I visited a parts warehouse that runs its own driverless machines and repairs them with its own technicians. They want a lifting mobile robot with a screen. It drives under a rack, raises it, takes it to the next station and shows the picker there what to do. Plan on 200 a year.

**Load.** Racks weigh up to 300 kg. The deck has to rise 60 mm within 10 s with one on it. A rack's centre lies within 80 mm of the middle of the free deck and up to 500 mm above it. A raised rack must stay up without power.

**Racks.** 620 mm clear between the legs, underside 310 mm above the floor.

**Driving.** 1.2 m/s, indoors and dry, with ramps of 3% and floor joints that stand 4 mm proud. Empty, it has to turn on the spot in a 1,050 mm aisle. A stopped robot must be movable by hand.

**Shift.** 8 hours of mixed work between charges. Their docks charge 48 V batteries at 10 A through two sprung contacts, one 25 mm above the other, with their middle 133 mm above the floor.

**Screen.** Pickers touch it standing up, so its middle belongs 850 to 1,100 mm above the floor. Nothing may stand higher than 1,200 mm.

**People.** They work all round it, so ISO 3691-4 applies. It must be possible to stop it from either end, and the sinking deck must not trap a finger. Expect 250 N from a hand or knee on the covers and 100 N on the screen.

**Repairs.** One technician with hand tools changes the battery without lifting the robot, and gets at the works under the deck without taking the screen down. Their workshop hoist limits the robot to 110 kg.

# The design

**What the racks leave me**

A 310 mm underside and 620 mm between the legs fix the body. I make it 530 wide, 570 over its bumpers, and 285 high with the deck down. That leaves 25 mm above and on each side. Raised by 60, the deck stands at 345. Once the springs have sunk under the load, the rack's feet are about 30 mm clear.

The screen can't pass under a rack, so it stands on a mast at the front and the robot backs in. This puts the free deck's middle 33 mm behind the robot's middle, which counts in every load case. My mass budget was 86 kg, but the pieces as sized add up to about 98 kg. I use 98, so 398 kg loaded.

**Turning in the aisle**

Two driven wheels on one line at mid-length turn the robot about its own centre. The corner of the bumper then sweeps a 914 mm circle. A steered wheel at one end with a fixed axle 300 mm from the middle at the other would sweep nearly 1,480 mm.

The wheels are bought 140 mm hub motors with brake and encoder, rated at 8 N m and 20 N m peak. Rated torque gives 2 × 8 / 0.07 = 229 N. Rolling at 2% takes 78 N and a 3% ramp 117 N.

**Keeping the wheels on an uneven floor**

With six wheels fixed rigidly, a 4 mm joint could lift the drive wheels off. So the frame stands on four bought sprung castors of 150 N/mm, and each drive wheel hangs on a milled aluminium arm under a 25 N/mm spring.

- Empty, the spring is pressed by 11 mm. With the weight of arm and motor, each tyre carries 315 N.
- Full load sinks the frame by 2,943 / (4 × 150 + 2 × 25) = 4.5 mm, which raises this to about 430 N.
- The wheel can rise 12.5 mm and sink 8.4 mm from level.

On the level, the worst castor carries 760 N as its even share, 430 N from the load's offset, 70 N because the wheels trail inward when backing, and 180 N from a 4 mm joint. That is 1,440 N, or 147 kg against a rating of 150. Twin wheels let each castor swivel by rolling instead of scrubbing.

**Lifting inside 109 mm**

Between the frame's top plate and the lift plate lie 109 mm. Four upright screws would need stroke, nut and two bearings, 60 + 34 + 16 = 110 mm, before any gear. A plain scissor fits, but it needs sliding feet under the plate.

I use four straight-line linkages. In each, a pair of 134 mm links is pushed at its foot by a nut on a level spindle, and links of half that length hold its middle. Its upper end then rises straight, on a plain pin.

The price is force at the bottom, where the nut pushes 123.5 / 52 = 2.4 times the corner's load. To keep something in hand, I take the load 100 mm off centre here. The worst corner then carries 1,445 N, so its nut pushes 3.4 kN. In the long links (S355, 6 mm, laser-cut and reamed) that gives about 97 MPa of bending and 26 MPa of compression at the middle eye.

Each cross spindle has a right-hand and a left-hand Tr16×4 thread, so the thrusts largely cancel. All 313 kg ask 3,070 × 2.375 × 4 mm / (2π × 0.37) = 12.5 N m, however the load is shared between the spindles. Bevel gearboxes, couplings and the 30:1 worm reducer carry 20 N m or more. The servo turns the spindles at 100 rpm, so the nuts' 50 mm take 7.5 s. Screw and worm both lock themselves, and the servo has a power-off brake as well.

**One height at four corners**

The top plate warps when it is welded. I don't mill it flat afterwards: shims fill the gaps gauged under gearboxes and reducer, and those of the gearboxes run on under the rails. Each bronze nut turns in its block until a gauge fits, and a set screw then locks it. Two posts in ball bushes guide the plate.

**Frame, covers and mast at 200 a year**

- **Frame:** laser-cut S235 of 3 to 8 mm, located by tenons, welded and powder coated. It needs jigs, but no press tools.
- **Covers:** 3 mm ABS. The ends are vacuum formed, which asks for 1° of draft and round shoulders. The sides are cut from sheet and bent hot. Injection moulds of this size don't suit 200 sets.
- **Screen housing:** moulded ABS, because it needs a lip, posts and insert lugs that forming can't give.
- **Mast:** extruded aluminium tube, 158 × 44 × 3, screwed to two steel cheeks that reach up inside it. 100 N at the screen loads the worst root screw with about 60 N.
- **Lift plate:** 6 mm aluminium with a notch open to the front, so it can be drawn back past the mast.

**Stopping for people**

Two lidars at opposite corners look out through an open waist about 200 mm above the floor. A bumper all round stands 20 mm out. Stop buttons sit at both ends on steel brackets. Either button or any bumper opens two contactors in series, and the brakes close.

At 1.2 m/s the protective field is 2.6 m. The brakes give 2 × 12 / 0.07 = 343 N, so down a 3% ramp the loaded robot needs about 1.5 m, including 0.2 s of delay.

The lift plate has 4 mm to the rim. A safety edge under its border sends the deck up again if it meets a finger. The ribs stay 28 mm from the rim, and a bellows closes the works except at the mast.

**Battery, dock and leads**

A 48 V, 20 Ah pack lies low between the walls. Two copper strips, each 23 mm high, meet the dock's contacts and still cover them when the frame sinks 4.5 mm. A diode keeps the strips dead away from the dock.

Each hub motor's cable has a slack loop at its arm. Most leads that pass an arm lie clipped to the floor, in the 12 mm under the arms' pivot shaft. The screen's cables rise inside the mast.

**Building and repairing it**

The order is frame, arms and castors, then the lift drive, tried in place, gauged and shimmed. Links, electrics, mast, covers, lift plate and screen follow.

For a battery change, two screws and the bumper's plug free the rear cover and two more screws and the pack's own plug free the strap that draws it out. For the lift, the mat is rolled up against the mast and eight screws come out. With the bellows and the safety edge's lead loosened, the plate lifts out of its guides and comes away to the rear. Four M8 threads under the mat take eye bolts for the hoist.

**Check against the brief**

- **300 kg, 60 mm, 10 s:** met by calculation at 7.5 s; to be tested with 125% load.
- **Load offset and height:** missed on ramps and in braking. It is met only in steady driving on the level, with the worst castor at 98% of its rating. A 3% ramp adds about 70 N, so at a joint on a ramp this castor goes just over. Braking while backing is to be tested. At the limit of grip it would add about 300 N to each rear castor, and with the load toward a rear corner one front castor would lift, so the wheel driver has to be set to let the motors brake no harder than the brakes' 343 N. That adds 200 N, so the worst castor carries 1,710 N (174 kg) and sinks 1,710 / 150 = 11.4 mm, where its spring has 10. The castors need a 200 kg rating and at least 12 mm of travel; which castor has both, and how it finds room to swivel, has to be worked out. The lightest keeps only 760 - 430 - 70 - 200 = 60 N on a level, even floor; whether it stays down, there and on a ramp, is to be tested.
- **Stays up without power:** met. Even without friction the load would turn the motor with only 3,070 × 2.375 × 4 mm / (2π × 30) = 0.155 N m, and its brake holds 1.3.
- **Racks:** met, with 25 mm at the sides and above.
- **1.2 m/s, ramps:** met on the motors' rating, which is optimistic for their size; to be tested.
- **Joints:** to be tested on the move, missed when starting against one under full load. Two castors with 1,520 N on them then ask about 760 N, and the tyres' grip is 0.6 × 860 = 516 N. There the navigation computer has to back the robot off and take the joint at 0.3 m/s, where it carries 18 J; with the load 113 mm to the rear, two castors carry about 2,200 N and the climb takes 9 J. Where the lidars' fields are muted it may do only 0.15 m/s and carries 4.5 J, so the tyres must push as well; to be tested at both speeds.
- **Aisle:** met at 914 of 1,050 mm. Turning under full load has an estimated grip margin of only 1.35; to be tested.
- **Moving by hand:** met with a key switch that releases the brakes. It needs some charge, and the lift has no hand crank. With a flat battery alone it would be missed, so a portable 48 V supply, limited to 10 A, has to come with the robot; it isn't among the parts yet. It is plugged into the charging socket, which leads to the release, and the brakes take 0.5 A of its 10; to be tested with an empty pack.
- **8 hours:** just missed. 960 Wh at 110 W lasts 8.7 h, but the robot shuts down with a tenth left, after 7.9 h. Constant driving under full load shortens it further. The pack must still hold 8 × 110 / 0.9 = 978 Wh when it has aged to 80%, so 1,222 Wh new. With the same section and cells such a pack is 300 × 262 / 960 = 82 mm longer and reaches past the wall openings for its leads, so a new way for these has to be worked out; the 110 W is to be measured.
- **Dock:** met. The strips' middles lie 25 mm apart, around 133 mm, and the 10 A pass a 20 A diode and a 15 A fuse.
- **Screen:** met, with its middle at 983 mm (850 to 1,100 allowed) and its top at about 1,060 (1,200 allowed).
- **Stopping from either end:** met, with a button at each end, 258 mm above the floor.
- **ISO 3691-4:** missed so far. Scanners as small as these are not confirmed to hold the safety rating that the stop circuit counts on. Only scanners certified to PL d may go in, and they may need a taller waist than the present 62 mm; which scanner, and where the body finds that height under the racks, has to be worked out. The model below has neither these scanners nor the stronger castors and the larger pack, and all three hold up its release. So does the bumper: where the fields are muted, the loaded robot runs 0.15 × 0.2 = 30 mm before the brakes bite and 13 mm after, but the bumper stands out only 20. It must become deeper, or the robot slower there.
- **Fingers:** covered along the deck's rim and round the mast's notch by the safety edge; to be tested, above all at the mast, where the bellows stops. An edge that ended at the notch would let the plate trap a finger on the cheeks, so it runs on round it, and the cheeks stay 4 mm below it. Open windows in the floor would leave battery and wiring within reach from below, so the battery gets its air through 8 mm slots. These let in half as much, and its cooling is to be tested. They leave the fingers no room under the strap's grip, which therefore stands 30 mm above the floor.
- **250 N on covers, 100 N on screen:** the mast holds, with about 60 N on its worst M4 screw. The stop brackets miss: 250 N on the rim's edge, 70 mm out from their 12 × 4 mm neck, gives 250 × 70 / 32 = 547 MPa in S235. The neck must be widened, or an outrigger set beside it. An outrigger alone reaches 250 × 85 / 64 = 332 of its 355 MPa, so thicker sheet has to be worked out there too. The ABS between brackets is to be tested.
- **Repairs:** met. Four screws and two plugs free the 9.2 kg pack at floor level, and the deck comes off past the standing mast.
- **110 kg:** met at about 98. The larger pack adds about 9.2 × 262 / 960 = 2.5 and leaves 9.5 for scanners and castors; to be weighed.

design.py (build123d, millimetres) builds the pieces and their assembly, and ends with product, the parts list, where each made piece names the folder of its shop programs. Its other words: bodies: what moves as one, the first standing still; joins: how the copies of a body hold; joints: a tree, each at 0 in the pose drawn; stops: copies that meet at the end of a range; loops: pins that close a linkage; couples: gears, screws, belts and cables; rolls: how it runs on the floor; springs: their two ends; cables: drawn only; order: each copy with the way it comes from, and how far; show: about six seconds of the product at work; along: threaded on before the wire is fixed; slings: cloth or cord fast to two bodies; carries: the load of its use; yearly: how many are made in a year; spec: the ratings, loads, sizes and flows of such a product; drives: what moves each axis; tools: tool points with their payload. Part 1 of 4:

FILE: design.py
"""Lifting mobile robot with a screen mast: 300 kg, 60 mm stroke.

x runs along the robot with the mast at -x, z is up, the robot's left side is -y.
"""

import functools
import math

from build123d import *


# ---- Covers
LENGTH, WIDTH, CORNER = 800, 530, 115
SEAM_X, SEAM_GAP = LENGTH / 2 - CORNER, 1
COVER_T = 3
DRAFT = 1  # the formed covers lean by this angle
GROUND_GAP, LEDGE_Z, SHOULDER_R, SKIRT_INSET = 25, 170, 9, 1.5
LEDGE_PLAY, NUT_SEAT = 0.3, COVER_T + 0.1  # for the scatter of a formed wall
SOFFIT_Z, RIM_Z, RIM_R = 232, 282, 8
BUMPER_Z, BUMPER_H, BUMPER_OUT, BUMPER_R = 26, 21, 20, 9.5  # it meets a wall before the head and the stop buttons do
BUMPER_LEAD_D, SIDE_LEAD_X, END_LEAD_Y = 5, 195, -97
BLOCK_L, BLOCK_W, BLOCK_H, BLOCK_REACH = 30, 18, 14, 11  # glued inside the skirt
SIDE_BLOCK_X, END_BLOCK_Y = 150, 130
DOOR_LUG_W, DOOR_LUG_TOP, DOOR_SCREW_Z = 24, 70, 60  # the rear skirt is the battery's door, screwed from outside
LEDGE_SCREWS = ((-343, 0), (-343, 28))
WAIST_X, WAIST_Y, WAIST_R, WAIST_CUT, WAIST_T = 332, 192, 20, 60, 2
TAB_W, TAB_REACH, TAB_SCREW, RELIEF = 22, 22, 14, 2
WAIST_TOP = SOFFIT_Z - 0.5
FOOT_TABS = ((-95, 95, 292), (-40, -145))  # along the side wall, along the end wall
RIM_POINTS = ((-262, -130, 130, 262), (-114, 114))  # where the rim is screwed on
OUTRIGGERS = (RIM_POINTS[0], RIM_POINTS[1][:1])  # beside each stop button its bracket carries the rim
OUTRIGGER_W, OUTRIGGER_T, OUTRIGGER_R, OUTRIGGER_IN, OUTRIGGER_FOOT, RIM_SCREW, SCREW_EDGE = 24, 4, 5, 12, 25, 48, 7  # from the waist's outer face
TONGUES = ((-160, 20, 160), (-70, 70))  # of the skirt, under the waist
TONGUE_W, TONGUE_L = 24, 10
BUTTON_Y, BUTTON_Z = 97, 258
STOP_D, STOP_HEAD, STOP_RISE, STOP_TRAVEL, POWER_D, SOCKET_D = 16, 30, 13, 4, 19, 16
STOP_HOLE, POWER_HOLE, SOCKET_HOLE = STOP_D + 0.2, POWER_D + 0.25, SOCKET_D + 0.2
STOP_WEB_X, STOP_WEB_Y, STOP_WEB_L, STOP_FOOT_Y, STOP_TAB_W, STOP_TAB_TOP = 305, 103, 42, 127, 28, 11  # the stop's bracket
STOP_GRIP = NUT_SEAT + OUTRIGGER_T
STOP_SCREWS = [(s * (STOP_WEB_X + x), s * (STOP_FOOT_Y - 9)) for s in (-1, 1) for x in (-12, 12)]
RECESS_TOP, RECESS_W, RECESS_MOUTH, RECESS_DEEP, CAMERA_Z = 258, 78, 112, 10.5, 248
CAMERA_W, CAMERA_H, CAMERA_DEEP, CAMERA_EAR, CAMERA_SCREWS = 66, 14, 11, 3, 76
RANGER_D, RANGER_SCREWS = 10, 44
CHARGE_W, CHARGE_H, CHARGE_T, CHARGE_Z, CHARGE_SCREWS = 137, 51, 12, 133, 124
CHARGE_CORNERS = (CHARGE_SCREWS, 38)  # four small screws
STRIP_W, STRIP_H, STRIP_T, STRIP_GAP, STRIP_SCREWS, STRIP_SCREW_Z = 112, 23, 5, 2, 88, 16
CONTACT_D, CONTACT_FLANGE_D, CONTACT_FLANGE, LOCK_WASHER_T = 10, 14, 2, 1.2  # copper bushes lead from the strips through the carrier
LIDAR_OUT, LIDAR_WELL_R = 71, 31  # from the corner's centre, along the diagonal
LIDAR_BASE_D, LIDAR_BASE_H, LIDAR_D, LIDAR_H, LIDAR_PCD = 57, 13, 42, 58, 44
LIDAR_AT = (-SEAM_X - LIDAR_OUT / 2**0.5, CORNER - WIDTH / 2 - LIDAR_OUT / 2**0.5)
LIDAR_LEAD, LEAD_HOLE, LIDAR_SEAT_SCREWS = (-331, -196), 14, ((-296, -214), (-296, -184))

# ---- Mast and head
MAST_X, MAST_W, MAST_D, MAST_T, MAST_Z, MAST_TOP = -353, 158, 44, 3, 268, 866  # mast and cheeks meet 4 below the safety edge
MAST_HOLES, MAST_HOLE_Z, MAST_PITCH = (14, 40), 360, 158  # four groups of four on each side
PANE_Z, PANE_TOP_W, PANE_FOOT_W, PANE_T, LENS_Z, LENS_D = 794, 144, 112, 2, 812, 17
CHIN_X, CHIN_Z, LENS_SCREWS = -404, 873, 30
NECK_T, NECK_TOP, HOLDER_T, HOLDER_DEEP, HOLDER_PLAY = 2, 985, 3, 66, 0.2
SHIM = (30, 56, 1)  # on the holder's legs; cut from 0.5, 1 or 1.5 sheet to suit the measured tube
HEAD_LEAN = 20
HEAD = Pos(-387.5, 0, 982.5) * Rot(0, HEAD_LEAN, 0)  # the middle of the glass; its x points into the head
HEAD_W, HEAD_H, HEAD_R, HEAD_EDGE, HEAD_DEEP, HEAD_FLAT = 222, 161, 12, 30, 41, (-48, 20)
SHELL_T, SHELL_R, BEZEL_T, LIP_L, LIP_T, LUG_T, LIP_GAP, MOULD_DRAFT = 3, 5, 4, 11, 2, 4.2, 0.2, 0.6
GLASS_W, GLASS_H, GLASS_T, GLASS_R, LCD_W, LCD_H, TAPE_T = 209, 149, 2, 6, 196, 133, 0.5
LIP_R, LUG_W, LUG_R, LUG_ROOT_R, GLASS_PLAY = LIP_T / 2, 10, 0.8, 1.3, 0.8  # the bezel's inside corners are round
BEZEL_SCREW_X, BEZEL_SCREW_Z = 10.5, 56
NECK_SCREWS = [(y, z) for y in (-37.5, 37.5) for z in (-38, 0)]
HEAD_PLATE = (96, 54, 2)  # spreads the screws' load inside the shell
SBC_Z, SBC_HOLES, SBC_RISE = -14, (110, 56), 6
CHEEK_T, FOOT_X, FOOT_L, FOOT_W, FOOT_SCREWS, FOOT_SHIFT = 6, -276, 64, 52, (46, 30), 1.5
CHEEK_TOP, CHEEK_WINDOW = MAST_HOLE_Z + MAST_PITCH + 35, (84, 16)  # the cheeks reach up behind the two lower groups of screws
CHEEK_Y = MAST_W / 2 - MAST_T - CHEEK_T / 2

# ---- Frame
FLOOR_T, WALL_T, PLATE_T, SLOT_PLAY = 3, 4, 6, 0.25
FLOOR_Z, DECK_Z = GROUND_GAP + FLOOR_T, LEDGE_Z - COVER_T
UNDER_Z = DECK_Z - PLATE_T
WALL_Y, WALL_L, TENON_L, FLOOR_TENON_X, DECK_TENON_X = 105, 760, 30, 180, 130
DECK_L, DECK_W, DECK_WAIST = 724, 452, (470, 410)
ARCH_W, ARCH_END, ARCH_R, ARCH_T = 106, 224, 10, 8
TRAY_T, TRAY_R, TRAY_W, TRAY_END, TRAY_TOP = 4, 5, 184, -148, 158
TRAY_X = CHARGE_T - LENGTH / 2
TRAY_SCREWS = [(x, y) for x in (-370, -160) for y in (-82, 82)]
BATTERY_X, BATTERY, BATTERY_PLUG, PAD_T, PAD_FITTED = 62, (300, 190, 118), (60, 95), 3, 2.7
STRAP_W, STRAP_T, STRAP_HOOK, STRAP_GRIP_X, STRAP_END, STRAP_END_R = 60, 2, 70, 340, 386, 5
STRAP_RISE, STRAP_STEP_X = 30, 362  # room for the fingers under the grip
CLINCH_M4, BATTERY_BUFFERS, STRAP_BUFFERS = 5.4, ((-60, 39), (184, 39)), ((-45, 0), (200, 0))
STRAP_SCREWS = [(STRAP_END - 10, y) for y in (-18, 18)]

# ---- Running gear
WHEEL_D, WHEEL_W, TRACK = 140, 44, 436
AXLE_Z = WHEEL_D / 2
HUB_FLANGE, HUB_PILOT, HUB_SCREWS = 46, 20, 24
# The frame stands on four sprung castors of 150 N/mm, and each drive wheel hangs on an arm with a spring of 25 N/mm.
# The full load sinks the frame by 4.5, and so presses each tyre with 430 N in place of 315
ARM_L, ARM_Y, ARM_W, ARM_H, HORN_L, HORN_W, PIVOT_Z = 120, 170, 40, 44, 165, 30, 55
BUMP, DROOP = 6, 4  # degrees: the wheel rises 12.5 and sinks 8.4
SPRING_D, SPRING_WIRE, SPRING_COILS, SPRING_FREE, SPRING_PLAY, SPRING_SUNK = 34, 4.5, 6.5, 77, 1, 5
SPRING_FLANGE, SPRING_SPIGOT, SPRING_Z = 3, 12, AXLE_Z + ARM_H / 2
SPRING_L, SPRING_AT = UNDER_Z - SPRING_FLANGE - SPRING_Z, [(0, -ARM_Y), (0, ARM_Y)]
PIVOT_D, ARM_BORE, ARM_BUSH_T, ARM_BUSH_L, ARM_FLANGE_D, ARM_PLAY = 30, 25, 1.5, 16.5, 35, 0.1
ARM_BUSH_D = ARM_BORE + 2 * ARM_BUSH_T
PIVOT_SHOULDER, PIVOT_END = (ARM_Y + s * (ARM_W / 2 + ARM_BUSH_T + ARM_PLAY) for s in (-1, 1))
KEEPER_DEEP, KEEPER_SCREWS, KEEPER_RISE, KEEPER_SLOT = 3, 34, 23, WALL_T + 0.5
BUFFER_H = 10
CASTOR_X, CASTOR_Y, CASTOR_D, CASTOR_W, CASTOR_TRAIL = 300, 180, 75, 32, 28
TWIN_W, TWIN_R = 15, 3  # each castor has two wheels, which roll round each other as it swivels
CASTOR_H, CASTOR_HOLES, CASTOR_T, CASTOR_ROOM = 110, (51.5, 61.5), 3, 70
CASTOR_LINK, CASTOR_SPRING, CASTOR_SWING = (44, 33), (25, 32), 13  # from the link's pin to axle and spring; 13 degrees are 10 at the wheel

# ---- Lift: four straight-line linkages on two cross spindles
STROKE, STATION_X, SPINDLE_Z, PIVOT_Y = 60, 200, DECK_Z + 40, 175
LINK_L, LINK_W, LINK_T, LINK_RISE = 134, 24, 6, 52
LINK_EYES = (0, LINK_L / 2, LINK_L)
LINK_ANGLE = math.degrees(math.asin(LINK_RISE / LINK_L))
NUT_Y = PIVOT_Y - math.sqrt(LINK_L**2 - LINK_RISE**2)
NUT_TRAVEL = PIVOT_Y - math.sqrt(LINK_L**2 - (LINK_RISE + STROKE) ** 2) - NUT_Y
MIDDLE = ((NUT_Y + PIVOT_Y) / 2, LINK_RISE / 2)
PIN_D, BUSH_D, BUSH_FLANGE, SIDE_PLAY, RUN_FIT, PRESS_FIT = 12, 14, 1, 0.25, 0.04, 0.04
CLIP_D, CLIP_T, CLIP_GROOVE = 9, 1.1, 1.15  # DIN 6799
BEAM, BEAM_L, BEAM_SCREWS, BEAM_HOLES, BEAM_HOLE_D, BEAM_NOTCH_D = 40, 376, (-148, -78, 78, 148), (-40, 0, 40), 25, 20
LONG_U = BEAM / 2 + SIDE_PLAY + BUSH_FLANGE  # from a station's middle to the links
SHORT_U = LONG_U + LINK_T + SIDE_PLAY + BUSH_FLANGE
CLIP_U, UPPER_CLIP_U, PIN_END = SHORT_U + LINK_T + SIDE_PLAY, LONG_U + LINK_T + SIDE_PLAY, 3.5
THREAD_D, LEAD, THREAD_Y, SPINDLE_D, JOURNAL_D, BEARING_D, BEARING_W = 16, 4, 33, 17, 10, 26, 8  # Tr16x4, ISO 2904; bearing 7000 B
BEARING_SEAT, JOURNAL_FIT, END_PLAY = BEARING_D - 0.02, 0.01, 0.1  # N7, k6
THREAD_ANGLE, CREST_PLAY, ROOT_W = 30, 0.25, 1.4  # ISO 2904, fit 7H/7e
NUT_BORE, NUT_ROOT_D, SPINDLE_ROOT_D = THREAD_D - LEAD, THREAD_D + 2 * CREST_PLAY, THREAD_D - LEAD - 2 * CREST_PLAY
THREAD_RELIEF_D, THREAD_RELIEF_R, THREAD_OVERRUN = 11, 1.5, 5
NUT_D, NUT_L, NUT_FLANGE_D, NUT_FLANGE, BLOCK_D, BLOCK_T = 25, 34, 30, 6, 38, 24
NUT_CHAMFER = 2.5  # at both mouths, past the thread's root
TOMMY_D, TOMMY_DEEP, TOMMY_HOLES = 3, 4, 4
CIRCLIP_D, CIRCLIP_T, CIRCLIP_GROOVE = 23.9, 1.2, 1.3  # DIN 471
SEAT_Y, SEAT_L, SEAT_SCREW_U, SEAT_SCREW_Y, DOWEL_D = 134, 54, 17, 154, 6
SEAT_W = 2 * (LONG_U + LINK_T)
SLEEVE_L, SLEEVE_BORE, SLEEVE_SUNK = 17.5, 18, 4  # the nuts meet the stop sleeves 2 above the working stroke
BEARING_Y = SEAT_Y + SLEEVE_SUNK
SPINDLE_THREAD = (THREAD_Y - LEAD / 2, BEARING_Y + THREAD_OVERRUN)
NUT_THREAD = (-NUT_FLANGE - THREAD_OVERRUN, NUT_L - NUT_FLANGE + THREAD_OVERRUN)
NUT_TURN = 360 * (NUT_Y - BLOCK_T / 2 + NUT_THREAD[0] - THREAD_Y) / LEAD  # how a nut stands in its block, once it is set to the gauge
NUT_RUN = BEARING_Y - SLEEVE_L - (NUT_L - NUT_FLANGE - BLOCK_T / 2) - NUT_Y
LIFT_RUN = math.sqrt(LINK_L**2 - (PIVOT_Y - NUT_Y - NUT_RUN) ** 2) - LINK_RISE
RAIL, RAIL_U, RAIL_L, RAIL_SCREWS = 16, 35.5, 360, (-170, 0, 170)  # the rails run on past the seats, and stiffen the plate under them
SINK_D, RAIL_SINK, SEAT_SINK = 11, 7, 7  # counterbores for M6
BOX, BOX_SINK, BOX_SCREWS, BOX_SHAFT_END = 54, 5, 42, 66
DRIVE_SHIM = 1  # under gearboxes, rails and reducer; made up from sheets of 0.05 to 1 to suit the measured gap
SHIM_R, SHIM_INSET = 3, 0.5  # the gearbox shim stays inside the rails' edges, clear of the seats
DRIVE_Z = DECK_Z + DRIVE_SHIM
ROLLER_D = 2 * (SPINDLE_Z - DRIVE_Z - RAIL)
COUPLING_D, COUPLING_L, COUPLING_GAP, COUPLING_SCREW_X = 40, 66, 16, 23  # jaw coupling size 19: the shafts end at its spider
COUPLING_U = BOX_SHAFT_END + COUPLING_GAP / 2
SHAFT_D, KEY_W, KEY_DEEP, KEY_L, LONG_KEY_L, KEY_BACK = 14, 5, 3, 20, 25, 12  # DIN 6885
SHAFT_L = 2 * (STATION_X - BOX_SHAFT_END - COUPLING_GAP)
END_KEY_X = SHAFT_L / 2 - KEY_BACK
SHAFT_KEYS = ((-END_KEY_X, KEY_L), (0, LONG_KEY_L), (END_KEY_X, KEY_L))
WORM_RATIO, WORM_Z, REDUCER_SCREWS, MOTOR_Y, MOTOR_L, MOTOR_PCD = 30, 30, (76, 54), 58, 121, 70  # 60 mm servo flange
REDUCER_FOOT = (REDUCER_SCREWS[0] + 16, REDUCER_SCREWS[1] + 16)
GUIDE_X, GUIDE_Y, GUIDE_D, GUIDE_PCD, GUIDE_LEAD_IN, GUIDE_ACCESS = -75, 130, 20, 43, 1, 10
SENSOR_U, SENSOR_GAP, BRACKET_T, BRACKET_SCREWS = 52, 1.25, 4, ((274, -57), (274, -79))
SENSOR_LEAD, SENSOR_SLOT = 5, (14.4, 8.4)  # a sensor trips on the trunnion's edge, and is set 3 either way
RIM_GAP = 4  # between plate and rim, which strays by 3.1 at worst
LIFT_T, LIFT_INSET, MAT_T, MAT_INSET, MAST_PLAY = 6, COVER_T + RIM_GAP, 3, 6, (2.5, 4)
LIFT_Z = RIM_Z - LIFT_T
GUIDE_L = round(LIFT_Z - DECK_Z + LIFT_RUN)
SEAT_TOP = LIFT_Z - BEAM - BUFFER_H
RIB_Y, RIB_L, RIB_W, RIB_H, RIB_SCREWS = 228, 668, 12, 35, (-320, -160, 0, 160, 320)  # 28 from the rim: room for a finger, ISO 13854
EYE_Y = 113  # four M8 holes under the mat take eye bolts for hoisting the robot
EDGE_INSET, EDGE_W, EDGE_H, EDGE_LEAD_Y = LIFT_INSET, 8, 4, 86  # the safety edge under the plate, flush with its border
BELLOWS_OUT, BELLOWS_W, BELLOWS_FOLDS, BELLOWS_FRAME, BELLOWS_GAP = 4, 16, 5, 1, 184  # from the waist's outer face; it ends beside the mast

# ---- Electrics
DRIVER_X, DRIVER_Z, DRIVER_SCREWS = 160, 85, (120, 70)
COMPUTER_X, COMPUTER_SCREWS = -214, (80, 132)
CONTACTOR_X, CONTACTOR_YS, DIODE_Y, BUS_Y, RESISTOR_Y, CONTACTOR_SCREWS = -328, (65, 15), -25, -60, -82, 56
CONTACTOR_STUDS, STUD_XS, STUD_ACCESS = (-10, 10), (-15, 0, 15), 14
FUSE_AT, SAFETY_AT, SAFETY, SAFETY_SCREWS = (185, 215), (155, -215), (106, 44, 40), 120
SAFETY_PLUGS = {name: (14 * (k // 2) - 42, 24 * (k % 2) - 12) for k, name in enumerate(
    ("left edge", "front edge", "contactor 1", "contactor 2", "front stop", "lift edge", "supply", "link", "right edge", "brake release", "rear stop", "pilot", "rear edge"))}
SAFETY_PLUGS |= {name: (14 * k - 42, 0) for k, name in enumerate(("front lidar", "dock", "lift driver", "rear lidar", "wheel driver"))}
PANEL_X, PANEL_Y, PANEL_Z, PANEL_W, PANEL_T, PANEL_R, PANEL_WINDOW = 155, 255, 105, 140, 4, 5, (120, 70)  # the service panel, behind a window of the right skirt
PANEL_SCREW_Y = 198
PANEL_SCREWS = [(PANEL_X + x, PANEL_SCREW_Y) for x in (-55, 0, 55)]
BREAKER_U, BRANCH_U, BREAKER_SCREWS, BREAKER_CUT = -40, 0, 42, (20, 32)
RELEASE_AT, RELEASE_D, SOCKET_AT = (40, 17), 19, (40, -17)
RELEASE_HOLE = RELEASE_D + 0.2
SHELF_AT, SHELF, STANDOFF_H, CLINCH_D = (56, -105), (198, 108, 2), 8, 4.2
SHELF_EAR, SHELF_SCREWS = 16, [(SHELF_AT[0] + s * x, SHELF_AT[1] + s * 60) for s in (-1, 1) for x in (-14, 82)]  # its screws stand on ears beside the boards
CLIP_RISE = 6  # from a cable clip's base to its cable
RISER_X, RISER_Y = MAST_X + MAST_D / 2 - MAST_T - CLIP_RISE, 7
BOARD, BOARD_R, BOARD_HOLES, BOARD_PITCH = (92, 100, 1.6), 2, (84, 92), 98
BOARD_Z = DECK_Z + STANDOFF_H
POWER_PLUGS = {"supply": (-38, 29), "computer": (-38, 13), "screen": (-38, -1), "button": (-38, -20), "safety": (6, -41), "link": (38, -25)}
MOTION_PLUGS = {"link": (-38, -25), "computer": (-38, 5), "can": (-22, 41), "limit 1": (4, 41), "limit 2": (22, 41), "range 1": (2, -41), "range 2": (20, -41), "safety": (38, -20)}

CLEAR = {3: 3.4, 4: 4.5, 5: 5.5, 6: 6.6, 8: 9}  # clearance holes, ISO 273
PITCH = {3: 0.5, 4: 0.7, 5: 0.8, 6: 1, 8: 1.25}
THREAD_DEEP, DEEP_M8 = 13, 16  # of the blind M6 and M8 holes
SINK = 2.24  # head over thread, ISO 10642
EDGE_BREAK = 0.4  # on cut edges that a hand meets, where the piece is too large to tumble
INSERTS = {3: 4, 4: 6}  # lengths of the heat-set inserts
LEAN = math.tan(math.radians(DRAFT))
UP, DOWN = (Align.CENTER, Align.CENTER, Align.MIN), (Align.CENTER, Align.CENTER, Align.MAX)
CUT = Mode.SUBTRACT
HALVES = [Location(), Rot(0, 0, 180)]


def grid(along, across, x=0, y=0):
    """The four corners of a hole pattern."""
    return [(x + i * along / 2, y + j * across / 2) for i in (-1, 1) for j in (-1, 1)]


def on_waist(places):
    """Places on the rear left half of the waist, each with its x pointing outward."""
    return [Pos(x, -WAIST_Y) * Rot(0, 0, -90) for x in places[0]] + [Pos(WAIST_X, y) for y in places[1]]


def round_waist(places, inward=0):
    return [half * p * Pos(-inward, 0) for half in HALVES for p in on_waist(places)]


def on_rim(turn, along, z):
    """A place on the rim's skin with z pointing outward; turn 0 is the rear, 180 the front."""
    return Rot(0, 0, turn) * Pos((WIDTH if turn % 180 else LENGTH) / 2 - (RIM_Z - z) * LEAN, along, z) * Rot(0, 90 + DRAFT, 0)


def on_skirt(turn, along, z):
    return Rot(0, 0, turn) * Pos((WIDTH if turn % 180 else LENGTH) / 2 - SKIRT_INSET + (LEDGE_Z - z) * LEAN, along, z) * Rot(0, 90 - DRAFT, 0)


def on_panel(u, v, inward=0):
    """A place on the service panel's face, u along the robot and v up from its middle, with z pointing outward."""
    return Pos(PANEL_X + u, PANEL_Y - inward, PANEL_Z + v) * Rot(-90, 0, 0)


def in_head(x, z):
    """A point of the head's side view, as the robot's x and z."""
    point = (HEAD * Pos(x, 0, z)).position
    return point.X, point.Z


CASTOR_AT = grid(2 * CASTOR_X, 2 * CASTOR_Y)
SKIRT_BLOCKS = [Rot(0, 0, turn) * Pos(reach / 2 - SKIRT_INSET - COVER_T + (LEDGE_Z - FLOOR_Z) * LEAN, s * along, FLOOR_Z)
                for turn, reach, along in ((180, LENGTH, END_BLOCK_Y), (-90, WIDTH, SIDE_BLOCK_X), (90, WIDTH, SIDE_BLOCK_X)) for s in (-1, 1)]
DOOR_LUG_X = round(on_skirt(0, 0, DOOR_LUG_TOP).position.X - NUT_SEAT - LEDGE_PLAY - PLATE_T, 1)
MAST_FEET = [(FOOT_X, s * CHEEK_Y) for s in (-1, 1)]
MAST_FOOT_SCREWS = [p for at in MAST_FEET for p in grid(*FOOT_SCREWS, *at)]
RAIL_XS = [s * STATION_X + t * RAIL_U for s in (-1, 1) for t in (-1, 1)]
SEAT_SCREWS = [p for x, y in grid(2 * STATION_X, 2 * SEAT_SCREW_Y) for p in ((x - SEAT_SCREW_U, y), (x + SEAT_SCREW_U, y))]
GEARBOX_SCREWS = [p for s in (-1, 1) for p in grid(BOX_SCREWS, BOX_SCREWS, s * STATION_X)]
GUIDE_AT = [(GUIDE_X, -GUIDE_Y), (GUIDE_X, GUIDE_Y)]
GUIDE_SCREWS = [p for at in GUIDE_AT for p in grid(GUIDE_PCD / 2**0.5, GUIDE_PCD / 2**0.5, *at)]
LIFT_SCREWS = [(s * STATION_X, y) for s in (-1, 1) for y in BEAM_SCREWS], [(x, s * RIB_Y) for s in (-1, 1) for x in RIB_SCREWS]
BOARD_AT = [(SHELF_AT[0] + s * BOARD_PITCH / 2, SHELF_AT[1]) for s in (-1, 1)]
BOARD_SCREWS = [p for at in BOARD_AT for p in grid(*BOARD_HOLES, *at)]
UNIT_SCREWS = [(CONTACTOR_X + s * CONTACTOR_SCREWS / 2, y) for y in (*CONTACTOR_YS, DIODE_Y, BUS_Y, RESISTOR_Y) for s in (-1, 1)]
FLOOR_SCREWS = [(x + s * apart / 2, y) for (x, y), apart in ((FUSE_AT, CONTACTOR_SCREWS), (SAFETY_AT, SAFETY_SCREWS)) for s in (-1, 1)]
MAST_GROUPS = [grid(*MAST_HOLES, 0, MAST_HOLE_Z + k * MAST_PITCH) for k in range(4)]
ROOT_SCREWS = MAST_GROUPS[0] + MAST_GROUPS[1]
CHIN_SLOPE = math.degrees(math.atan2(CHIN_Z - MAST_TOP, MAST_X - MAST_D / 2 - CHIN_X))
CHIN_CAMERA = Pos((CHIN_X + MAST_X - MAST_D / 2) / 2, 0, (CHIN_Z + MAST_TOP) / 2) * Rot(0, 180 + CHIN_SLOPE, 0)
FRONT_CAMERA = Pos(RECESS_DEEP - LENGTH / 2, 0, CAMERA_Z) * Rot(0, -90, 0)
BACK_SLOPE = math.degrees(math.atan2(HEAD_DEEP - HEAD_EDGE, HEAD_H / 2 - HEAD_FLAT[1]))
HEAD_BACK = Pos(HEAD_DEEP, 0, HEAD_FLAT[1]) * Rot(0, -90 - BACK_SLOPE, 0) * Pos(28, 0, SHELL_T)  # inside the upper back; z points to the glass


# ---- Sketches and features that several pieces share


def outline(inset):
    with BuildSketch() as plan:
        RectangleRounded(LENGTH - 2 * inset, WIDTH - 2 * inset, CORNER - inset)
    return plan.sketch


def waist_outline(out=0):
    """The waist in plan, cut back at the two lidar corners."""
    x, y, cut = WAIST_X + out, WAIST_Y + out, WAIST_CUT + out * (2 - 2**0.5)
    with BuildSketch() as plan:
        Polygon((-x, cut - y), (cut - x, -y), (x, -y), (x, y - cut), (x - cut, y), (-x, y), align=None)
        fillet(plan.vertices(), WAIST_R + out)
    return plan.sketch


def lidar_well(inset, beyond=0):
    """The opening in the ledge for the front lidar: it follows the corner and runs out at the seam."""
    centre, r = Vector(-SEAM_X, CORNER - WIDTH / 2), LIDAR_WELL_R - inset
    end = -SEAM_X - inset + SEAM_GAP / 2 + beyond
    with BuildSketch() as well:
        with BuildLine():
            rim = CenterArc(centre, LIDAR_OUT + r, 225, 45)
            nose = CenterArc(LIDAR_AT, r, 90, 135)
            Polyline(rim @ 1, (centre.X + 10, (rim @ 1).Y), (centre.X + 10, (nose @ 0).Y), nose @ 0)
        make_face()
        split(bisect_by=Plane.YZ.offset(end), keep=Keep.BOTTOM)
    return well.sketch


def strip(points, thickness, radius):
    """The section of a bent sheet, from its middle line and inside radius."""
    with BuildSketch() as section:
        with BuildLine():
            FilletPolyline(*points, radius=radius + thickness / 2)
            offset(amount=thickness / 2, side=Side.BOTH, kind=Kind.INTERSECTION)
        make_face()
        for end, before in ((points[0], points[1]), (points[-1], points[-2])):
            way = (Vector(end) - Vector(before)).normalized()
            with Locations(Pos(end) * Rot(0, 0, math.degrees(math.atan2(way.Y, way.X)))):
                Rectangle(thickness, 2 * thickness, align=(Align.MIN, Align.CENTER), mode=CUT)
    return section.sketch


def half_section(*points):
    """The (radius, z) outline of a round piece, ready to revolve about z."""
    with BuildSketch(Plane.XZ) as section:
        Polygon(*points, align=None)
    return section.sketch


def windows(*spans, r=8):
    """Round-cornered cut-outs, each given as x from, x to, y from, y to."""
    for x0, x1, y0, y1 in spans:
        with Locations(((x0 + x1) / 2, (y0 + y1) / 2)):
            RectangleRounded(abs(x1 - x0), abs(y1 - y0), r, mode=CUT)


def circles(points, d):
    with Locations(*points):
        Circle(d / 2, mode=CUT)


def bore(d, depth):
    """A flat-ended hole down from each current location."""
    Cylinder(d / 2, depth, align=DOWN, mode=CUT)


def countersunk(d, depth):
    bore(CLEAR[d], depth)
    Cone(d / 2, SINK * d / 2, (SINK - 1) * d / 2, align=DOWN, mode=CUT)


def blind_hole(d, depth, point=140):
    """A drilled hole that ends in the drill's point."""
    bore(d, depth)
    with Locations((0, 0, -depth)):
        Cone(0, d / 2, d / 2 / math.tan(math.radians(point / 2)), align=DOWN, mode=CUT)


def blind_thread(d, depth):
    """A tapped hole; the tap drill runs three pitches deeper."""
    bore(d, depth)
    blind_hole(d - PITCH[d], depth + 3 * PITCH[d])


def keyway(d, length):
    """DIN 6885 keyway in a shaft of diameter d that lies along the current location's x."""
    with BuildSketch() as slot:
        SlotOverall(length, KEY_W)
    with Locations((0, 0, d / 2 - KEY_DEEP)):
        add(Solid.extrude(slot.face(), (0, 0, KEY_W)), mode=CUT)


def clip_end(u, d=PIN_D - RUN_FIT):
    """A pin's outline from the E-clip's groove at u to its chamfered end."""
    return [(d / 2, u), (CLIP_D / 2, u), (CLIP_D / 2, u + CLIP_GROOVE), (d / 2, u + CLIP_GROOVE), (d / 2, u + PIN_END - 0.5), (d / 2 - 0.5, u + PIN_END), (0, u + PIN_END)]


def both_ends(half):
    return [(r, -z) for r, z in half[::-1]] + half


# ---- Covers


@functools.cache
def skirt_body(inset=0, beyond=0):
    """The skirt's skin as a solid, or with an inset the room inside it; it may run on beyond its open edge."""
    foot = GROUND_GAP - inset - beyond
    with BuildPart() as body:
        extrude(Plane.XY.offset(foot) * outline(SKIRT_INSET + inset - (LEDGE_Z - foot) * LEAN), amount=LEDGE_Z + LEDGE_PLAY - inset - foot, taper=DRAFT)
        fillet(body.edges().group_by(Axis.Z)[-1], SHOULDER_R - inset)
    return body.part


@functools.cache
def rim_body(inset=0, beyond=0):
    top = RIM_Z + inset + beyond
    with BuildPart() as body:
        extrude(Plane((0, 0, top), (1, 0, 0), (0, 0, -1)) * outline(inset - (top - RIM_Z) * LEAN), amount=top - SOFFIT_Z - inset, taper=DRAFT)
        fillet(body.edges().group_by(Axis.Z)[0], RIM_R - inset)
    return body.part


def ledge_opening():
    """The opening round the waist, less the tongues that stand into it."""
    out = 0.5
    roots = [(p * Pos(out, s * TONGUE_W / 2)).position for p in round_waist(TONGUES) for s in (-1, 1)]
    with BuildSketch() as opening:
        add(waist_outline(out))
        with Locations(*round_waist(TONGUES)):
            RectangleRounded(2 * TONGUE_L, TONGUE_W, 4, mode=CUT)
        fillet([v for v in opening.vertices() if any((Vector(v) - root).length < 0.1 for root in roots)], 2.2)
    return opening.sketch


def soffit_opening():
    return waist_outline(-WAIST_T)


@functools.cache
def skirt_shell():
    with BuildPart() as shell:
        add(skirt_body())
        add(skirt_body(COVER_T), mode=CUT)
        extrude(ledge_opening(), amount=LEDGE_Z + 1, mode=CUT)
    return shell.part


@functools.cache
def rim_shell():
    with BuildPart() as shell:
        add(rim_body())
        add(rim_body(COVER_T), mode=CUT)
        extrude(soffit_opening(), amount=RIM_Z, mode=CUT)
        with Locations(*[p * Pos(0, 0, RIM_Z) for p in round_waist(RIM_POINTS, -RIM_SCREW)]):
            bore(CLEAR[5], RIM_Z)  # wide, so that the ABS can grow against the steel
    return shell.part


def keep_front():
    split(bisect_by=Plane.YZ.offset(-SEAM_X - SEAM_GAP / 2), keep=Keep.BOTTOM)


def keep_left():
    with Locations((0, -WIDTH / 2, 0)):
        Box(2 * SEAM_X - SEAM_GAP, WIDTH / 2, 2 * LENGTH, mode=Mode.INTERSECT)


def skirt_end():
    with BuildPart() as end:
        add(skirt_shell())
        keep_front()
        extrude(Plane.XY.offset(DECK_Z - 1) * lidar_well(0), amount=COVER_T + 2, dir=(0, 0, 1), mode=CUT)
        with Locations(on_skirt(180, END_LEAD_Y, BUMPER_Z + BUMPER_H / 2)):
            Hole(BUMPER_LEAD_D / 2, 2 * COVER_T)
    return end.part


def charging_window():
    with BuildSketch(Plane.YZ.offset(-LENGTH / 2)) as window:
        with Locations((0, CHARGE_Z)):
            RectangleRounded(CHARGE_W + 1.5, CHARGE_H + 1.5, 2.5)
    return window.sketch


def make_front_skirt():
    with BuildPart() as skirt:
        add(skirt_end())
        extrude(charging_window(), amount=2 * COVER_T, both=True, mode=CUT)
        with Locations(*[(x, y, LEDGE_Z + LEDGE_PLAY) for x, y in LEDGE_SCREWS]):
            countersunk(3, 2 * COVER_T)
    return skirt.part


def make_rear_skirt():
    with BuildPart() as skirt:
        add(skirt_end())
        with Locations(*[on_skirt(180, s * END_BLOCK_Y, DOOR_SCREW_Z) for s in (-1, 1)]):
            Hole(CLEAR[4] / 2, 2 * COVER_T)
    return skirt.part


def skirt_side(lead_x):
    with BuildPart() as skirt:
        add(skirt_shell())
        keep_left()
        with Locations(on_skirt(-90, lead_x, BUMPER_Z + BUMPER_H / 2)):
            Hole(BUMPER_LEAD_D / 2, 2 * COVER_T)
    return skirt.part


def make_side_skirt():
    return skirt_side(SIDE_LEAD_X)


def make_service_skirt():
    with BuildPart() as skirt:
        add(skirt_side(-SIDE_LEAD_X))
        with BuildSketch(Plane(on_skirt(-90, -PANEL_X, PANEL_Z))):
            RectangleRounded(*PANEL_WINDOW[::-1], 8)
        extrude(amount=2 * COVER_T, both=True, mode=CUT)
    return skirt.part


def make_skirt_block():
    with BuildPart() as block:
        with BuildSketch(Plane.XZ):
            Polygon((-BLOCK_W, 0), (0, 0), (-BLOCK_H * LEAN, BLOCK_H), (-BLOCK_W, BLOCK_H), align=None)
        extrude(amount=BLOCK_L / 2, both=True)
        with Locations((-BLOCK_REACH, 0, 0)):
            Hole(2.5)  # for an M4 insert
    return block.part


def recess():
    """The camera's recess in the front rim, seen from the front."""
    with BuildSketch(Plane.YZ.offset(RECESS_DEEP - LENGTH / 2)) as mouth:
        wide, low = RECESS_MOUTH + (RECESS_MOUTH - RECESS_W) / 4, SOFFIT_Z - (RECESS_TOP - SOFFIT_Z) / 4
        Polygon((-wide / 2, low), (wide / 2, low), (RECESS_W / 2, RECESS_TOP), (-RECESS_W / 2, RECESS_TOP), align=None)
        fillet(mouth.vertices().group_by(Axis.Y)[-1], 5)
    return mouth.sketch


def make_rear_rim():
    with BuildPart() as rim:
        add(rim_shell())
        keep_front()
        with Locations(on_rim(180, BUTTON_Y, BUTTON_Z)):
            Hole(STOP_HOLE / 2, 2 * COVER_T)
    return rim.part


def make_front_rim():
    with BuildPart() as rim:
        add(make_rear_rim())
        with Locations(on_rim(180, -BUTTON_Y, BUTTON_Z)):
            Hole(POWER_HOLE / 2, 2 * COVER_T)
        extrude(recess(), amount=2 * RECESS_DEEP, dir=(-1, 0, 0), mode=CUT)
    return rim.part


def make_side_rim():
    with BuildPart() as rim:
        add(rim_shell())
        keep_left()
        with Locations(on_rim(-90, 0, BUTTON_Z)):
            Hole(RANGER_D / 2 + 0.25, 2 * COVER_T)
            with GridLocations(0, RANGER_SCREWS, 1, 2):
                countersunk(3, 2 * COVER_T)
    return rim.part


def make_camera_bezel():
    """Its top lies in the lift plate's notch, under the mat's strip in front of the mast."""
    with BuildPart() as bezel:
        with Locations((RECESS_DEEP + SHELL_T - LENGTH / 2, 0, RIM_Z - 0.5)):
            Box(2 * RECESS_DEEP, RECESS_MOUTH + 12, RIM_Z - SOFFIT_Z, align=(Align.MAX, Align.CENTER, Align.MAX))
        add(rim_body(COVER_T + 0.1), mode=Mode.INTERSECT)  # 0.1 for the tape
        extrude(recess(), amount=2 * RECESS_DEEP, dir=(-1, 0, 0), mode=CUT)
        with Locations(*[FRONT_CAMERA * Pos(0, s * CAMERA_SCREWS / 2, CAMERA_EAR - CAMERA_DEEP) * Rot(180, 0, 0) for s in (-1, 1)]):
            Cylinder(4, CAMERA_DEEP - CAMERA_EAR - 1, align=DOWN)
            bore(2.3, 7)
        with Locations(FRONT_CAMERA):
            Box(CAMERA_H + 0.6, CAMERA_W + 0.6, 2 * CAMERA_DEEP, mode=CUT)
    return bezel.part


def make_waist():
    mid = Vector(WAIST_X - WAIST_CUT / 2, WAIST_Y - WAIST_CUT / 2)
    across, gap = Vector(20, 20), Vector(0.2, -0.2)
    with BuildPart() as waist:
        with BuildSketch(Plane.XY.offset(DECK_Z)):
            add(waist_outline())
            add(waist_outline(-WAIST_T), mode=CUT)
            Polygon(-mid - across + gap, (-mid.X - across.X, -WIDTH), (LENGTH, -WIDTH), (LENGTH, mid.Y + across.Y), mid + across + gap, mid - across + gap, -mid + across + gap,
                    align=None, mode=Mode.INTERSECT)
        extrude(amount=WAIST_TOP - DECK_Z)
        with Locations(*[p * Pos(0, 0, DECK_Z) for p in on_waist(TONGUES)]):  # slots for the skirt's tongues
            Box(4 * WAIST_T, TONGUE_W + 6, COVER_T + 0.5, align=UP, mode=CUT)
        with Locations(Pos(-mid.X, -mid.Y, DECK_Z) * Rot(0, 0, 45) * Pos(0, -WAIST_CUT / 4, 0)):  # clears the lidar seat
            Box(4 * WAIST_T, 22, COVER_T + 0.5, align=UP, mode=CUT)
        root = 3 * WAIST_T
        section = strip([(-WAIST_T / 2, DECK_Z + root), (-WAIST_T / 2, DECK_Z + WAIST_T / 2), (-TAB_REACH, DECK_Z + WAIST_T / 2)], WAIST_T, WAIST_T)
        for place in on_waist(FOOT_TABS):
            with Locations(place * Pos(0, 0, DECK_Z)):
                Box(4 * WAIST_T, TAB_W + 2 * RELIEF, 2 * root, mode=CUT)
            extrude(place * Plane.XZ.location * section, amount=TAB_W / 2, both=True)
            with Locations(place * Pos(-TAB_SCREW, 0, DECK_Z)):
                Hole(CLEAR[5] / 2, 2 * WAIST_T)
    return waist.part


def make_outrigger():
    """Stands inside the waist and reaches out over the soffit, which is screwed to it from the open waist. Its origin is the foot of the waist's outer face."""
    arm, sole = SOFFIT_Z + COVER_T - DECK_Z + OUTRIGGER_T / 2, OUTRIGGER_T / 2
    with BuildPart() as outrigger:
        section = strip([(-OUTRIGGER_FOOT - SCREW_EDGE, sole), (-OUTRIGGER_IN, sole), (-OUTRIGGER_IN, arm), (RIM_SCREW + SCREW_EDGE, arm)], OUTRIGGER_T, OUTRIGGER_R)
        extrude(Plane.XZ * section, amount=OUTRIGGER_W / 2, both=True)
        with Locations((-OUTRIGGER_FOOT, 0, sole)):
            Hole(CLEAR[6] / 2, OUTRIGGER_T)
        with Locations((RIM_SCREW, 0, arm)):
            Hole(4 / 2, OUTRIGGER_T)
    return outrigger.part


def make_stop_bracket():
    """Leads a blow on the stop button into the frame: the button's nut clamps the rim to its tab, and its web stands on edge inside the waist. Drawn at the rear."""
    t, arm, sole = OUTRIGGER_T, SOFFIT_Z + COVER_T + OUTRIGGER_T / 2, DECK_Z + OUTRIGGER_T / 2
    inner, neck = BUTTON_Y - STOP_TAB_W / 2, STOP_WEB_X + STOP_WEB_L / 2
    corner, tip = [(on_rim(0, 0, z).position.X - NUT_SEAT + 0.05 - t / 2, z) for z in (arm, BUTTON_Z + STOP_TAB_TOP)]
    with BuildPart() as bracket:
        web = strip([(inner, arm), (STOP_WEB_Y, arm), (STOP_WEB_Y, sole), (STOP_FOOT_Y, sole)], t, t)
        extrude(Plane.YZ.offset(STOP_WEB_X) * web, amount=STOP_WEB_L / 2, both=True)
        with Locations((neck, inner, arm)):  # beside the bend's relief
            Box(t, STOP_WEB_Y - 2 * t - inner, t, align=(Align.MIN, Align.MIN, Align.CENTER))
        extrude(Plane.XZ.offset(-inner) * strip([(neck + t, arm), corner, tip], t, t), amount=STOP_FOOT_Y - inner, dir=(0, 1, 0))
        with Locations(on_rim(0, BUTTON_Y, BUTTON_Z)):
            Hole(STOP_HOLE / 2, 3 * t)
        with Locations((WAIST_X + RIM_SCREW, RIM_POINTS[1][1], arm)):
            Hole(4 / 2, t)
        with Locations(*[(x, y, sole) for x, y in STOP_SCREWS[2:]]):
            Hole(CLEAR[6] / 2, t)
    return bracket.part


@functools.cache
def bumper_ring():
    with BuildPart() as ring:
        extrude(Plane.XY.offset(BUMPER_Z) * outline(-BUMPER_OUT), amount=BUMPER_H)
        fillet(ring.edges().group_by(Axis.Z)[0] + ring.edges().group_by(Axis.Z)[-1], BUMPER_R)
        add(skirt_body(), mode=CUT)
    return ring.part


def make_end_bumper():
    with BuildPart() as bumper:
        add(bumper_ring())
        keep_front()
    return bumper.part


def make_side_bumper():
    with BuildPart() as bumper:
        add(bumper_ring())
        keep_left()
    return bumper.part


def make_lidar_seat():
    with BuildPart() as seat:
        with BuildSketch():
            add(lidar_well(1))
            circles([LIDAR_LEAD], LEAD_HOLE)
            circles(LIDAR_SEAT_SCREWS, CLEAR[4])
        extrude(amount=COVER_T)
        with Locations(Pos(LIDAR_AT) * Rot(180, 0, 0)):
            with PolarLocations(LIDAR_PCD / 2, 3, 15):
                countersunk(3, COVER_T)
    return seat.part


def mast_window(forward=0, out=0):
    """The room round the mast; it may run on forward, and be wider all round."""
    with BuildSketch() as window:
        with Locations((MAST_X - forward / 2, 0)):
            RectangleRounded(MAST_D + 2 * (MAST_PLAY[0] + out) + forward, MAST_W + 2 * (MAST_PLAY[1] + out), 4)
    return window.sketch


def make_lift_plate():
    """Its notch is open to the front: for service it is lifted out of its guides and drawn back, with mast and head in place."""
    with BuildPart() as plate:
        with BuildSketch() as plan:
            add(outline(LIFT_INSET))
            add(mast_window(MAST_D), mode=CUT)
            fillet([v for v in plan.vertices().group_by(Axis.X)[0] if abs(v.Y) < BUTTON_Y], 2)
        extrude(amount=LIFT_T)
        with Locations(*[(x, y, LIFT_T) for x, y in (*LIFT_SCREWS[0], *LIFT_SCREWS[1], *GUIDE_AT)]):
            countersunk(6, LIFT_T)
        with Locations(*GUIDE_SCREWS):  # the guide bushes are tightened through these, once the posts have centred them
            Hole(GUIDE_ACCESS / 2)
        with Locations(*grid(2 * STATION_X, 2 * EYE_Y)):
            Hole(CLEAR[8] / 2)
    return plate.part


def make_mat():
    with BuildPart() as mat:
        with BuildSketch():
            add(outline(MAT_INSET))
            add(mast_window(), mode=CUT)
        extrude(amount=MAT_T)
    return mat.part


def make_lift_edge():
    """Hangs under the plate's border and on round the mast's notch, and meets a finger on the rim or the cheeks before the plate does."""
    with BuildPart() as edge:
        with BuildSketch():
            add(outline(EDGE_INSET))
            add(outline(EDGE_INSET + EDGE_W), mode=CUT)
        extrude(amount=-EDGE_H)
        fillet(edge.edges().group_by(Axis.Z)[0], 2)
        with BuildSketch():
            add(mast_window(MAST_D, EDGE_W))
            add(outline(EDGE_INSET), mode=Mode.INTERSECT)
        extrude(amount=-EDGE_H)
        extrude(mast_window(MAST_D), amount=-EDGE_H, mode=CUT)
    return edge.part


def make_bellows():
    """Closes the lift's works in, between the outriggers and the plate. Its folds open to 140."""
    foot, inner, crease = SOFFIT_Z + COVER_T + OUTRIGGER_T, WAIST_X + BELLOWS_OUT, 2
    rise = (LIFT_Z - foot - 2 * BELLOWS_FRAME) / (2 * BELLOWS_FOLDS)
    folds = [(inner + k % 2 * (BELLOWS_W - crease), foot + BELLOWS_FRAME + k * rise) for k in range(2 * BELLOWS_FOLDS + 1)]
    with BuildPart() as bellows:
        with BuildSketch(Plane.XZ):
            Polygon(*[(x + crease, z) for x, z in folds], *folds[::-1], align=None)
            with Locations((inner, foot), (inner, LIFT_Z - BELLOWS_FRAME)):
                Rectangle(BELLOWS_W, BELLOWS_FRAME, align=Align.MIN)
        sweep(path=waist_outline().wire())
        with Locations((-WAIST_X, 0, 0)):
            Box(4 * BELLOWS_W, BELLOWS_GAP, RIM_Z, align=UP, mode=CUT)
    return bellows.part


# ---- Mast and head


def make_mast():
    with BuildPart() as mast:
        with BuildSketch(Plane.XY.offset(MAST_Z)):
            RectangleRounded(MAST_D, MAST_W, MAST_T)
            RectangleRounded(MAST_D - 2 * MAST_T, MAST_W - 2 * MAST_T, 0.5, mode=CUT)
        extrude(amount=MAST_TOP - MAST_Z)
        for half in HALVES:
            with Locations(half * Plane.XZ.offset(MAST_W / 2).location):
                with Locations(*ROOT_SCREWS):  # into the cheeks
                    bore(CLEAR[4], MAST_T + 1)
                with Locations(*MAST_GROUPS[2]):  # M4, for an optional shelf
                    bore(4, MAST_T + 1)
                with Locations(*MAST_GROUPS[3]):  # into the head holder
                    countersunk(3, MAST_T + 1)
        with Locations(Pos(-MAST_D / 2, 0, LENS_Z) * Rot(0, -90, 0)):
            bore(LENS_D, MAST_T + 1)
            with GridLocations(0, LENS_SCREWS, 1, 2):
                countersunk(3, MAST_T + 1)
    return mast.part

def make_mast_cheek():
    """Rises inside the waist, reaches forward under the lift plate and stands up into the mast."""
    front, back = MAST_X - MAST_D / 2 + MAST_T + 1, MAST_X + MAST_D / 2 - MAST_T - 1
    heel, toe, sole, neck = FOOT_X + FOOT_L / 2 - 4, FOOT_X - FOOT_L / 2 + 4, DECK_Z + PLATE_T, SOFFIT_Z + 2 * COVER_T
    with BuildPart() as cheek:
        with BuildSketch() as side:
            Polygon((toe, sole), (heel, sole), (heel, sole + 30), (toe + 10, MAST_Z), (back, MAST_Z), (back, CHEEK_TOP), (front, CHEEK_TOP), (front, neck), (toe - 22, neck), (toe, neck - 35), align=None)
            fillet([v for v in side.vertices() if v.Y > sole and (v.X, v.Y) != (back, MAST_Z)], 6)
            fillet([v for v in side.vertices() if (v.X, v.Y) == (back, MAST_Z)], 0.8)
            with Locations((FOOT_X, sole)):
                Rectangle(TENON_L, 2 * (PLATE_T - 1))
            with Locations((MAST_X, MAST_HOLE_Z + MAST_PITCH / 2)):
                SlotOverall(*CHEEK_WINDOW, rotation=90, mode=CUT)
            circles([(MAST_X + x, z) for x, z in ROOT_SCREWS], 4)
        extrude(amount=CHEEK_T)
    return cheek.part


def make_mast_foot():
    """One for each cheek. The cheeks are screwed into the mast first, and the slots take up the tube's width."""
    with BuildPart() as foot:
        with BuildSketch():
            RectangleRounded(FOOT_L, FOOT_W, 4)
            Rectangle(TENON_L + SLOT_PLAY, CHEEK_T + SLOT_PLAY, mode=CUT)
            with Locations(*grid(*FOOT_SCREWS)):
                SlotCenterToCenter(2 * FOOT_SHIFT, CLEAR[6], rotation=90, mode=CUT)
        extrude(amount=PLATE_T)
    return foot.part


def make_camera_pane():
    with BuildPart() as pane:
        with BuildSketch() as face:
            Polygon((-PANE_FOOT_W / 2, PANE_Z), (PANE_FOOT_W / 2, PANE_Z), (PANE_TOP_W / 2, MAST_TOP - 0.5), (-PANE_TOP_W / 2, MAST_TOP - 0.5), align=None)
            fillet(face.vertices().group_by(Axis.Y)[0], 12)
            fillet(face.vertices().group_by(Axis.Y)[-1], 1)
            circles([(0, LENS_Z)], LENS_D)
        extrude(amount=PANE_T)
    return pane.part


HEAD_SIDE = [(BEZEL_T, -HEAD_H / 2), (HEAD_EDGE, -HEAD_H / 2), (HEAD_DEEP, HEAD_FLAT[0]), (HEAD_DEEP, HEAD_FLAT[1]), (HEAD_EDGE, HEAD_H / 2), (BEZEL_T, HEAD_H / 2)]
BEZEL_SCREWS = [Pos(BEZEL_SCREW_X, s * HEAD_W / 2, t * BEZEL_SCREW_Z) * Rot(-90 * s, 0, 0) for s in (-1, 1) for t in (-1, 1)]
NECK_PADS = [Pos(HEAD_DEEP, y, z) * Rot(0, -90, 0) for y, z in NECK_SCREWS]
SBC_POSTS = [Pos(HEAD_DEEP - SHELL_T - SBC_RISE, y, z) * Rot(0, -90, 0) for y, z in grid(*SBC_HOLES, 0, SBC_Z)]
MAST_SIDES = [Pos(MAST_X, 0, 0) * half * Plane.XZ.offset(MAST_W / 2).location for half in HALVES]
MAST_CAMERA = Pos(MAST_X - MAST_D / 2, 0, LENS_Z) * Rot(0, -90, 0)
BROW = in_head(2 * BEZEL_T, -HEAD_H / 2)


def head_plan(inset, x):
    with BuildSketch(Plane.YZ.offset(x)) as plan:
        RectangleRounded(HEAD_W - 2 * inset, HEAD_H - 2 * inset, HEAD_R - inset)
    return plan.sketch


def head_body(inset):
    """The head's shell as a solid, or with an inset the room inside it."""
    with BuildPart() as body:
        extrude(head_plan(inset, BEZEL_T), amount=HEAD_DEEP, taper=MOULD_DRAFT)
        with BuildSketch(Plane.XZ):
            (x0, z0), (x1, z1), (x2, z2), (x3, z3) = HEAD_SIDE[1:-1]
            Polygon((-HEAD_EDGE, 2 * z0 - z1), (2 * x0 - x1, 2 * z0 - z1), (x1, z1), (x2, z2), (2 * x3 - x2, 2 * z3 - z2), (-HEAD_EDGE, 2 * z3 - z2), align=None)
            if inset:
                offset(amount=-inset, kind=Kind.INTERSECTION)
        extrude(amount=HEAD_W, both=True, mode=Mode.INTERSECT)
        fillet([e for e in body.edges() if e.bounding_box().min.X > BEZEL_T + 1], SHELL_R - inset)
    return body.part


@functools.cache
def moulded_shell():
    with BuildPart() as shell:
        add(head_body(0))
        add(head_body(SHELL_T), mode=CUT)
        chamfer(shell.faces().sort_by(Axis.X)[0].inner_wires()[0].edges(), LIP_R)  # leads the bezel's lip in and clears its round root
        with Locations(*SBC_POSTS):
            Cone(3.2, 3, SBC_RISE + 1, align=DOWN)
            bore(2.3, SBC_RISE + 1.5)
        with Locations(*NECK_PADS):
            Hole(CLEAR[3] / 2, SHELL_T + 1)
        with BuildSketch(Plane.YZ.offset(HEAD_EDGE - 5)):
            with Locations((0, HEAD_FLAT[0] - 14)):  # cables come up from the neck
                RectangleRounded(58, 22, 4)
            with Locations((0, HEAD_BACK.position.Z)):  # the speaker's grille
                with GridLocations(0, 6, 1, 4):
                    SlotOverall(22, 3.6)
        extrude(amount=HEAD_DEEP - HEAD_EDGE + 6, taper=3, mode=CUT)
    return shell.part


def make_head_shell():
    with BuildPart() as shell:
        add(moulded_shell())
        with Locations(*BEZEL_SCREWS):
            countersunk(3, SHELL_T + 1)
    return shell.part


@functools.cache
def moulded_bezel():
    lip = SHELL_T + LIP_GAP
    with BuildPart() as bezel:
        extrude(head_plan(0, 0), amount=BEZEL_T)
        fillet(bezel.edges().group_by(Axis.X)[0], 2.5)
        extrude(head_plan(lip, BEZEL_T), amount=LIP_L, taper=MOULD_DRAFT)
        with BuildSketch(Plane.YZ.offset(BEZEL_T + LIP_L)) as room:
            RectangleRounded(HEAD_W - 2 * (lip + LIP_T), HEAD_H - 2 * (lip + LIP_T), HEAD_R - lip - LIP_T)
            with Locations(*grid(HEAD_W - 2 * lip, 2 * BEZEL_SCREW_Z)):  # lugs for the inserts
                RectangleRounded(2 * LUG_T, LUG_W, LUG_R, mode=CUT)
            sides = room.vertices().group_by(Axis.X)
            fillet([v for v in sides[0] + sides[-1] if abs(v.Y) < BEZEL_SCREW_Z + LUG_W], LUG_ROOT_R)
        extrude(amount=-LIP_L, taper=MOULD_DRAFT, mode=CUT)
        seat, floor = bezel.faces().filter_by(Plane.YZ).group_by(Axis.X)[1].sort_by(SortBy.AREA)
        fillet(seat.inner_wires()[0].edges() + floor.edges(), LIP_R)
        with BuildSketch(Plane.YZ):
            RectangleRounded(GLASS_W + 2 * GLASS_PLAY, GLASS_H + 2 * GLASS_PLAY, GLASS_R + GLASS_PLAY)
        extrude(amount=GLASS_T + TAPE_T, mode=CUT)
        fillet(bezel.edges(Select.LAST).group_by(Axis.X)[-1], GLASS_PLAY)
        with BuildSketch(Plane.YZ):
            RectangleRounded(LCD_W + 2, LCD_H + 2, 1)
        extrude(amount=BEZEL_T, mode=CUT)
    return bezel.part


def make_head_bezel():
    with BuildPart() as bezel:
        add(moulded_bezel())
        with Locations(*BEZEL_SCREWS):
            bore(4, SHELL_T + LUG_T + 1)  # for an M3 insert
    return bezel.part


def make_neck():
    """Folded from sheet: the back, a lip on top, and two sides that follow the head and the chin."""
    front, back, r = MAST_X - MAST_D / 2, MAST_X + MAST_D / 2, MAST_T - NECK_T
    root, side, low = back - MAST_T, (MAST_W - NECK_T) / 2, in_head(*HEAD_SIDE[2])
    top = low[0] + (NECK_TOP - low[1]) * math.tan(math.radians(HEAD_LEAN))
    with BuildPart() as neck:
        with BuildSketch(Plane.XY.offset(MAST_TOP)):
            with Locations((MAST_X, 0)):
                RectangleRounded(MAST_D, MAST_W, MAST_T)
                RectangleRounded(MAST_D - 2 * NECK_T, MAST_W - 2 * NECK_T, r, mode=CUT)
            split(bisect_by=Plane.YZ.offset(root - 1))
        extrude(amount=NECK_TOP - MAST_T - RELIEF - MAST_TOP)
        lip = strip([(back - NECK_T / 2, MAST_TOP), (back - NECK_T / 2, NECK_TOP - NECK_T / 2), (top + 0.3, NECK_TOP - NECK_T / 2)], NECK_T, r)
        extrude(Plane.XZ * lip, amount=MAST_W / 2 - MAST_T, both=True)
        for s in (-1, 1):
            with BuildSketch(Plane.XZ.offset(s * side)):
                Polygon(BROW, (CHIN_X, CHIN_Z), (front, MAST_TOP), (root, MAST_TOP), (root, NECK_TOP), (top, NECK_TOP), low, in_head(*HEAD_SIDE[1]), align=None)
            extrude(amount=NECK_T / 2, both=True)
    return neck.part


def make_chin():
    brow, corner, foot = Vector(BROW), Vector(CHIN_X, CHIN_Z), Vector(MAST_X - MAST_D / 2, MAST_TOP)
    down, under = (corner - brow).normalized(), (foot - corner).normalized()
    a, b = down.rotate(Axis.Z, 90) * NECK_T / 2, under.rotate(Axis.Z, 90) * NECK_T / 2
    middle_line = [brow + down + a, corner + (a + b) / (1 + down.dot(under)), foot + b]
    with BuildPart() as chin:
        extrude(Plane.XZ * strip([(p.X, p.Y) for p in middle_line], NECK_T, NECK_T), amount=MAST_W / 2 - NECK_T, both=True)
        with BuildSketch(Plane(CHIN_CAMERA)):
            RectangleRounded(CAMERA_H + 0.6, CAMERA_W + 0.6, 1.5)
            with GridLocations(0, CAMERA_SCREWS, 1, 2):
                Circle(CLINCH_D / 2)
        extrude(amount=-NECK_T, mode=CUT)
    return chin.part
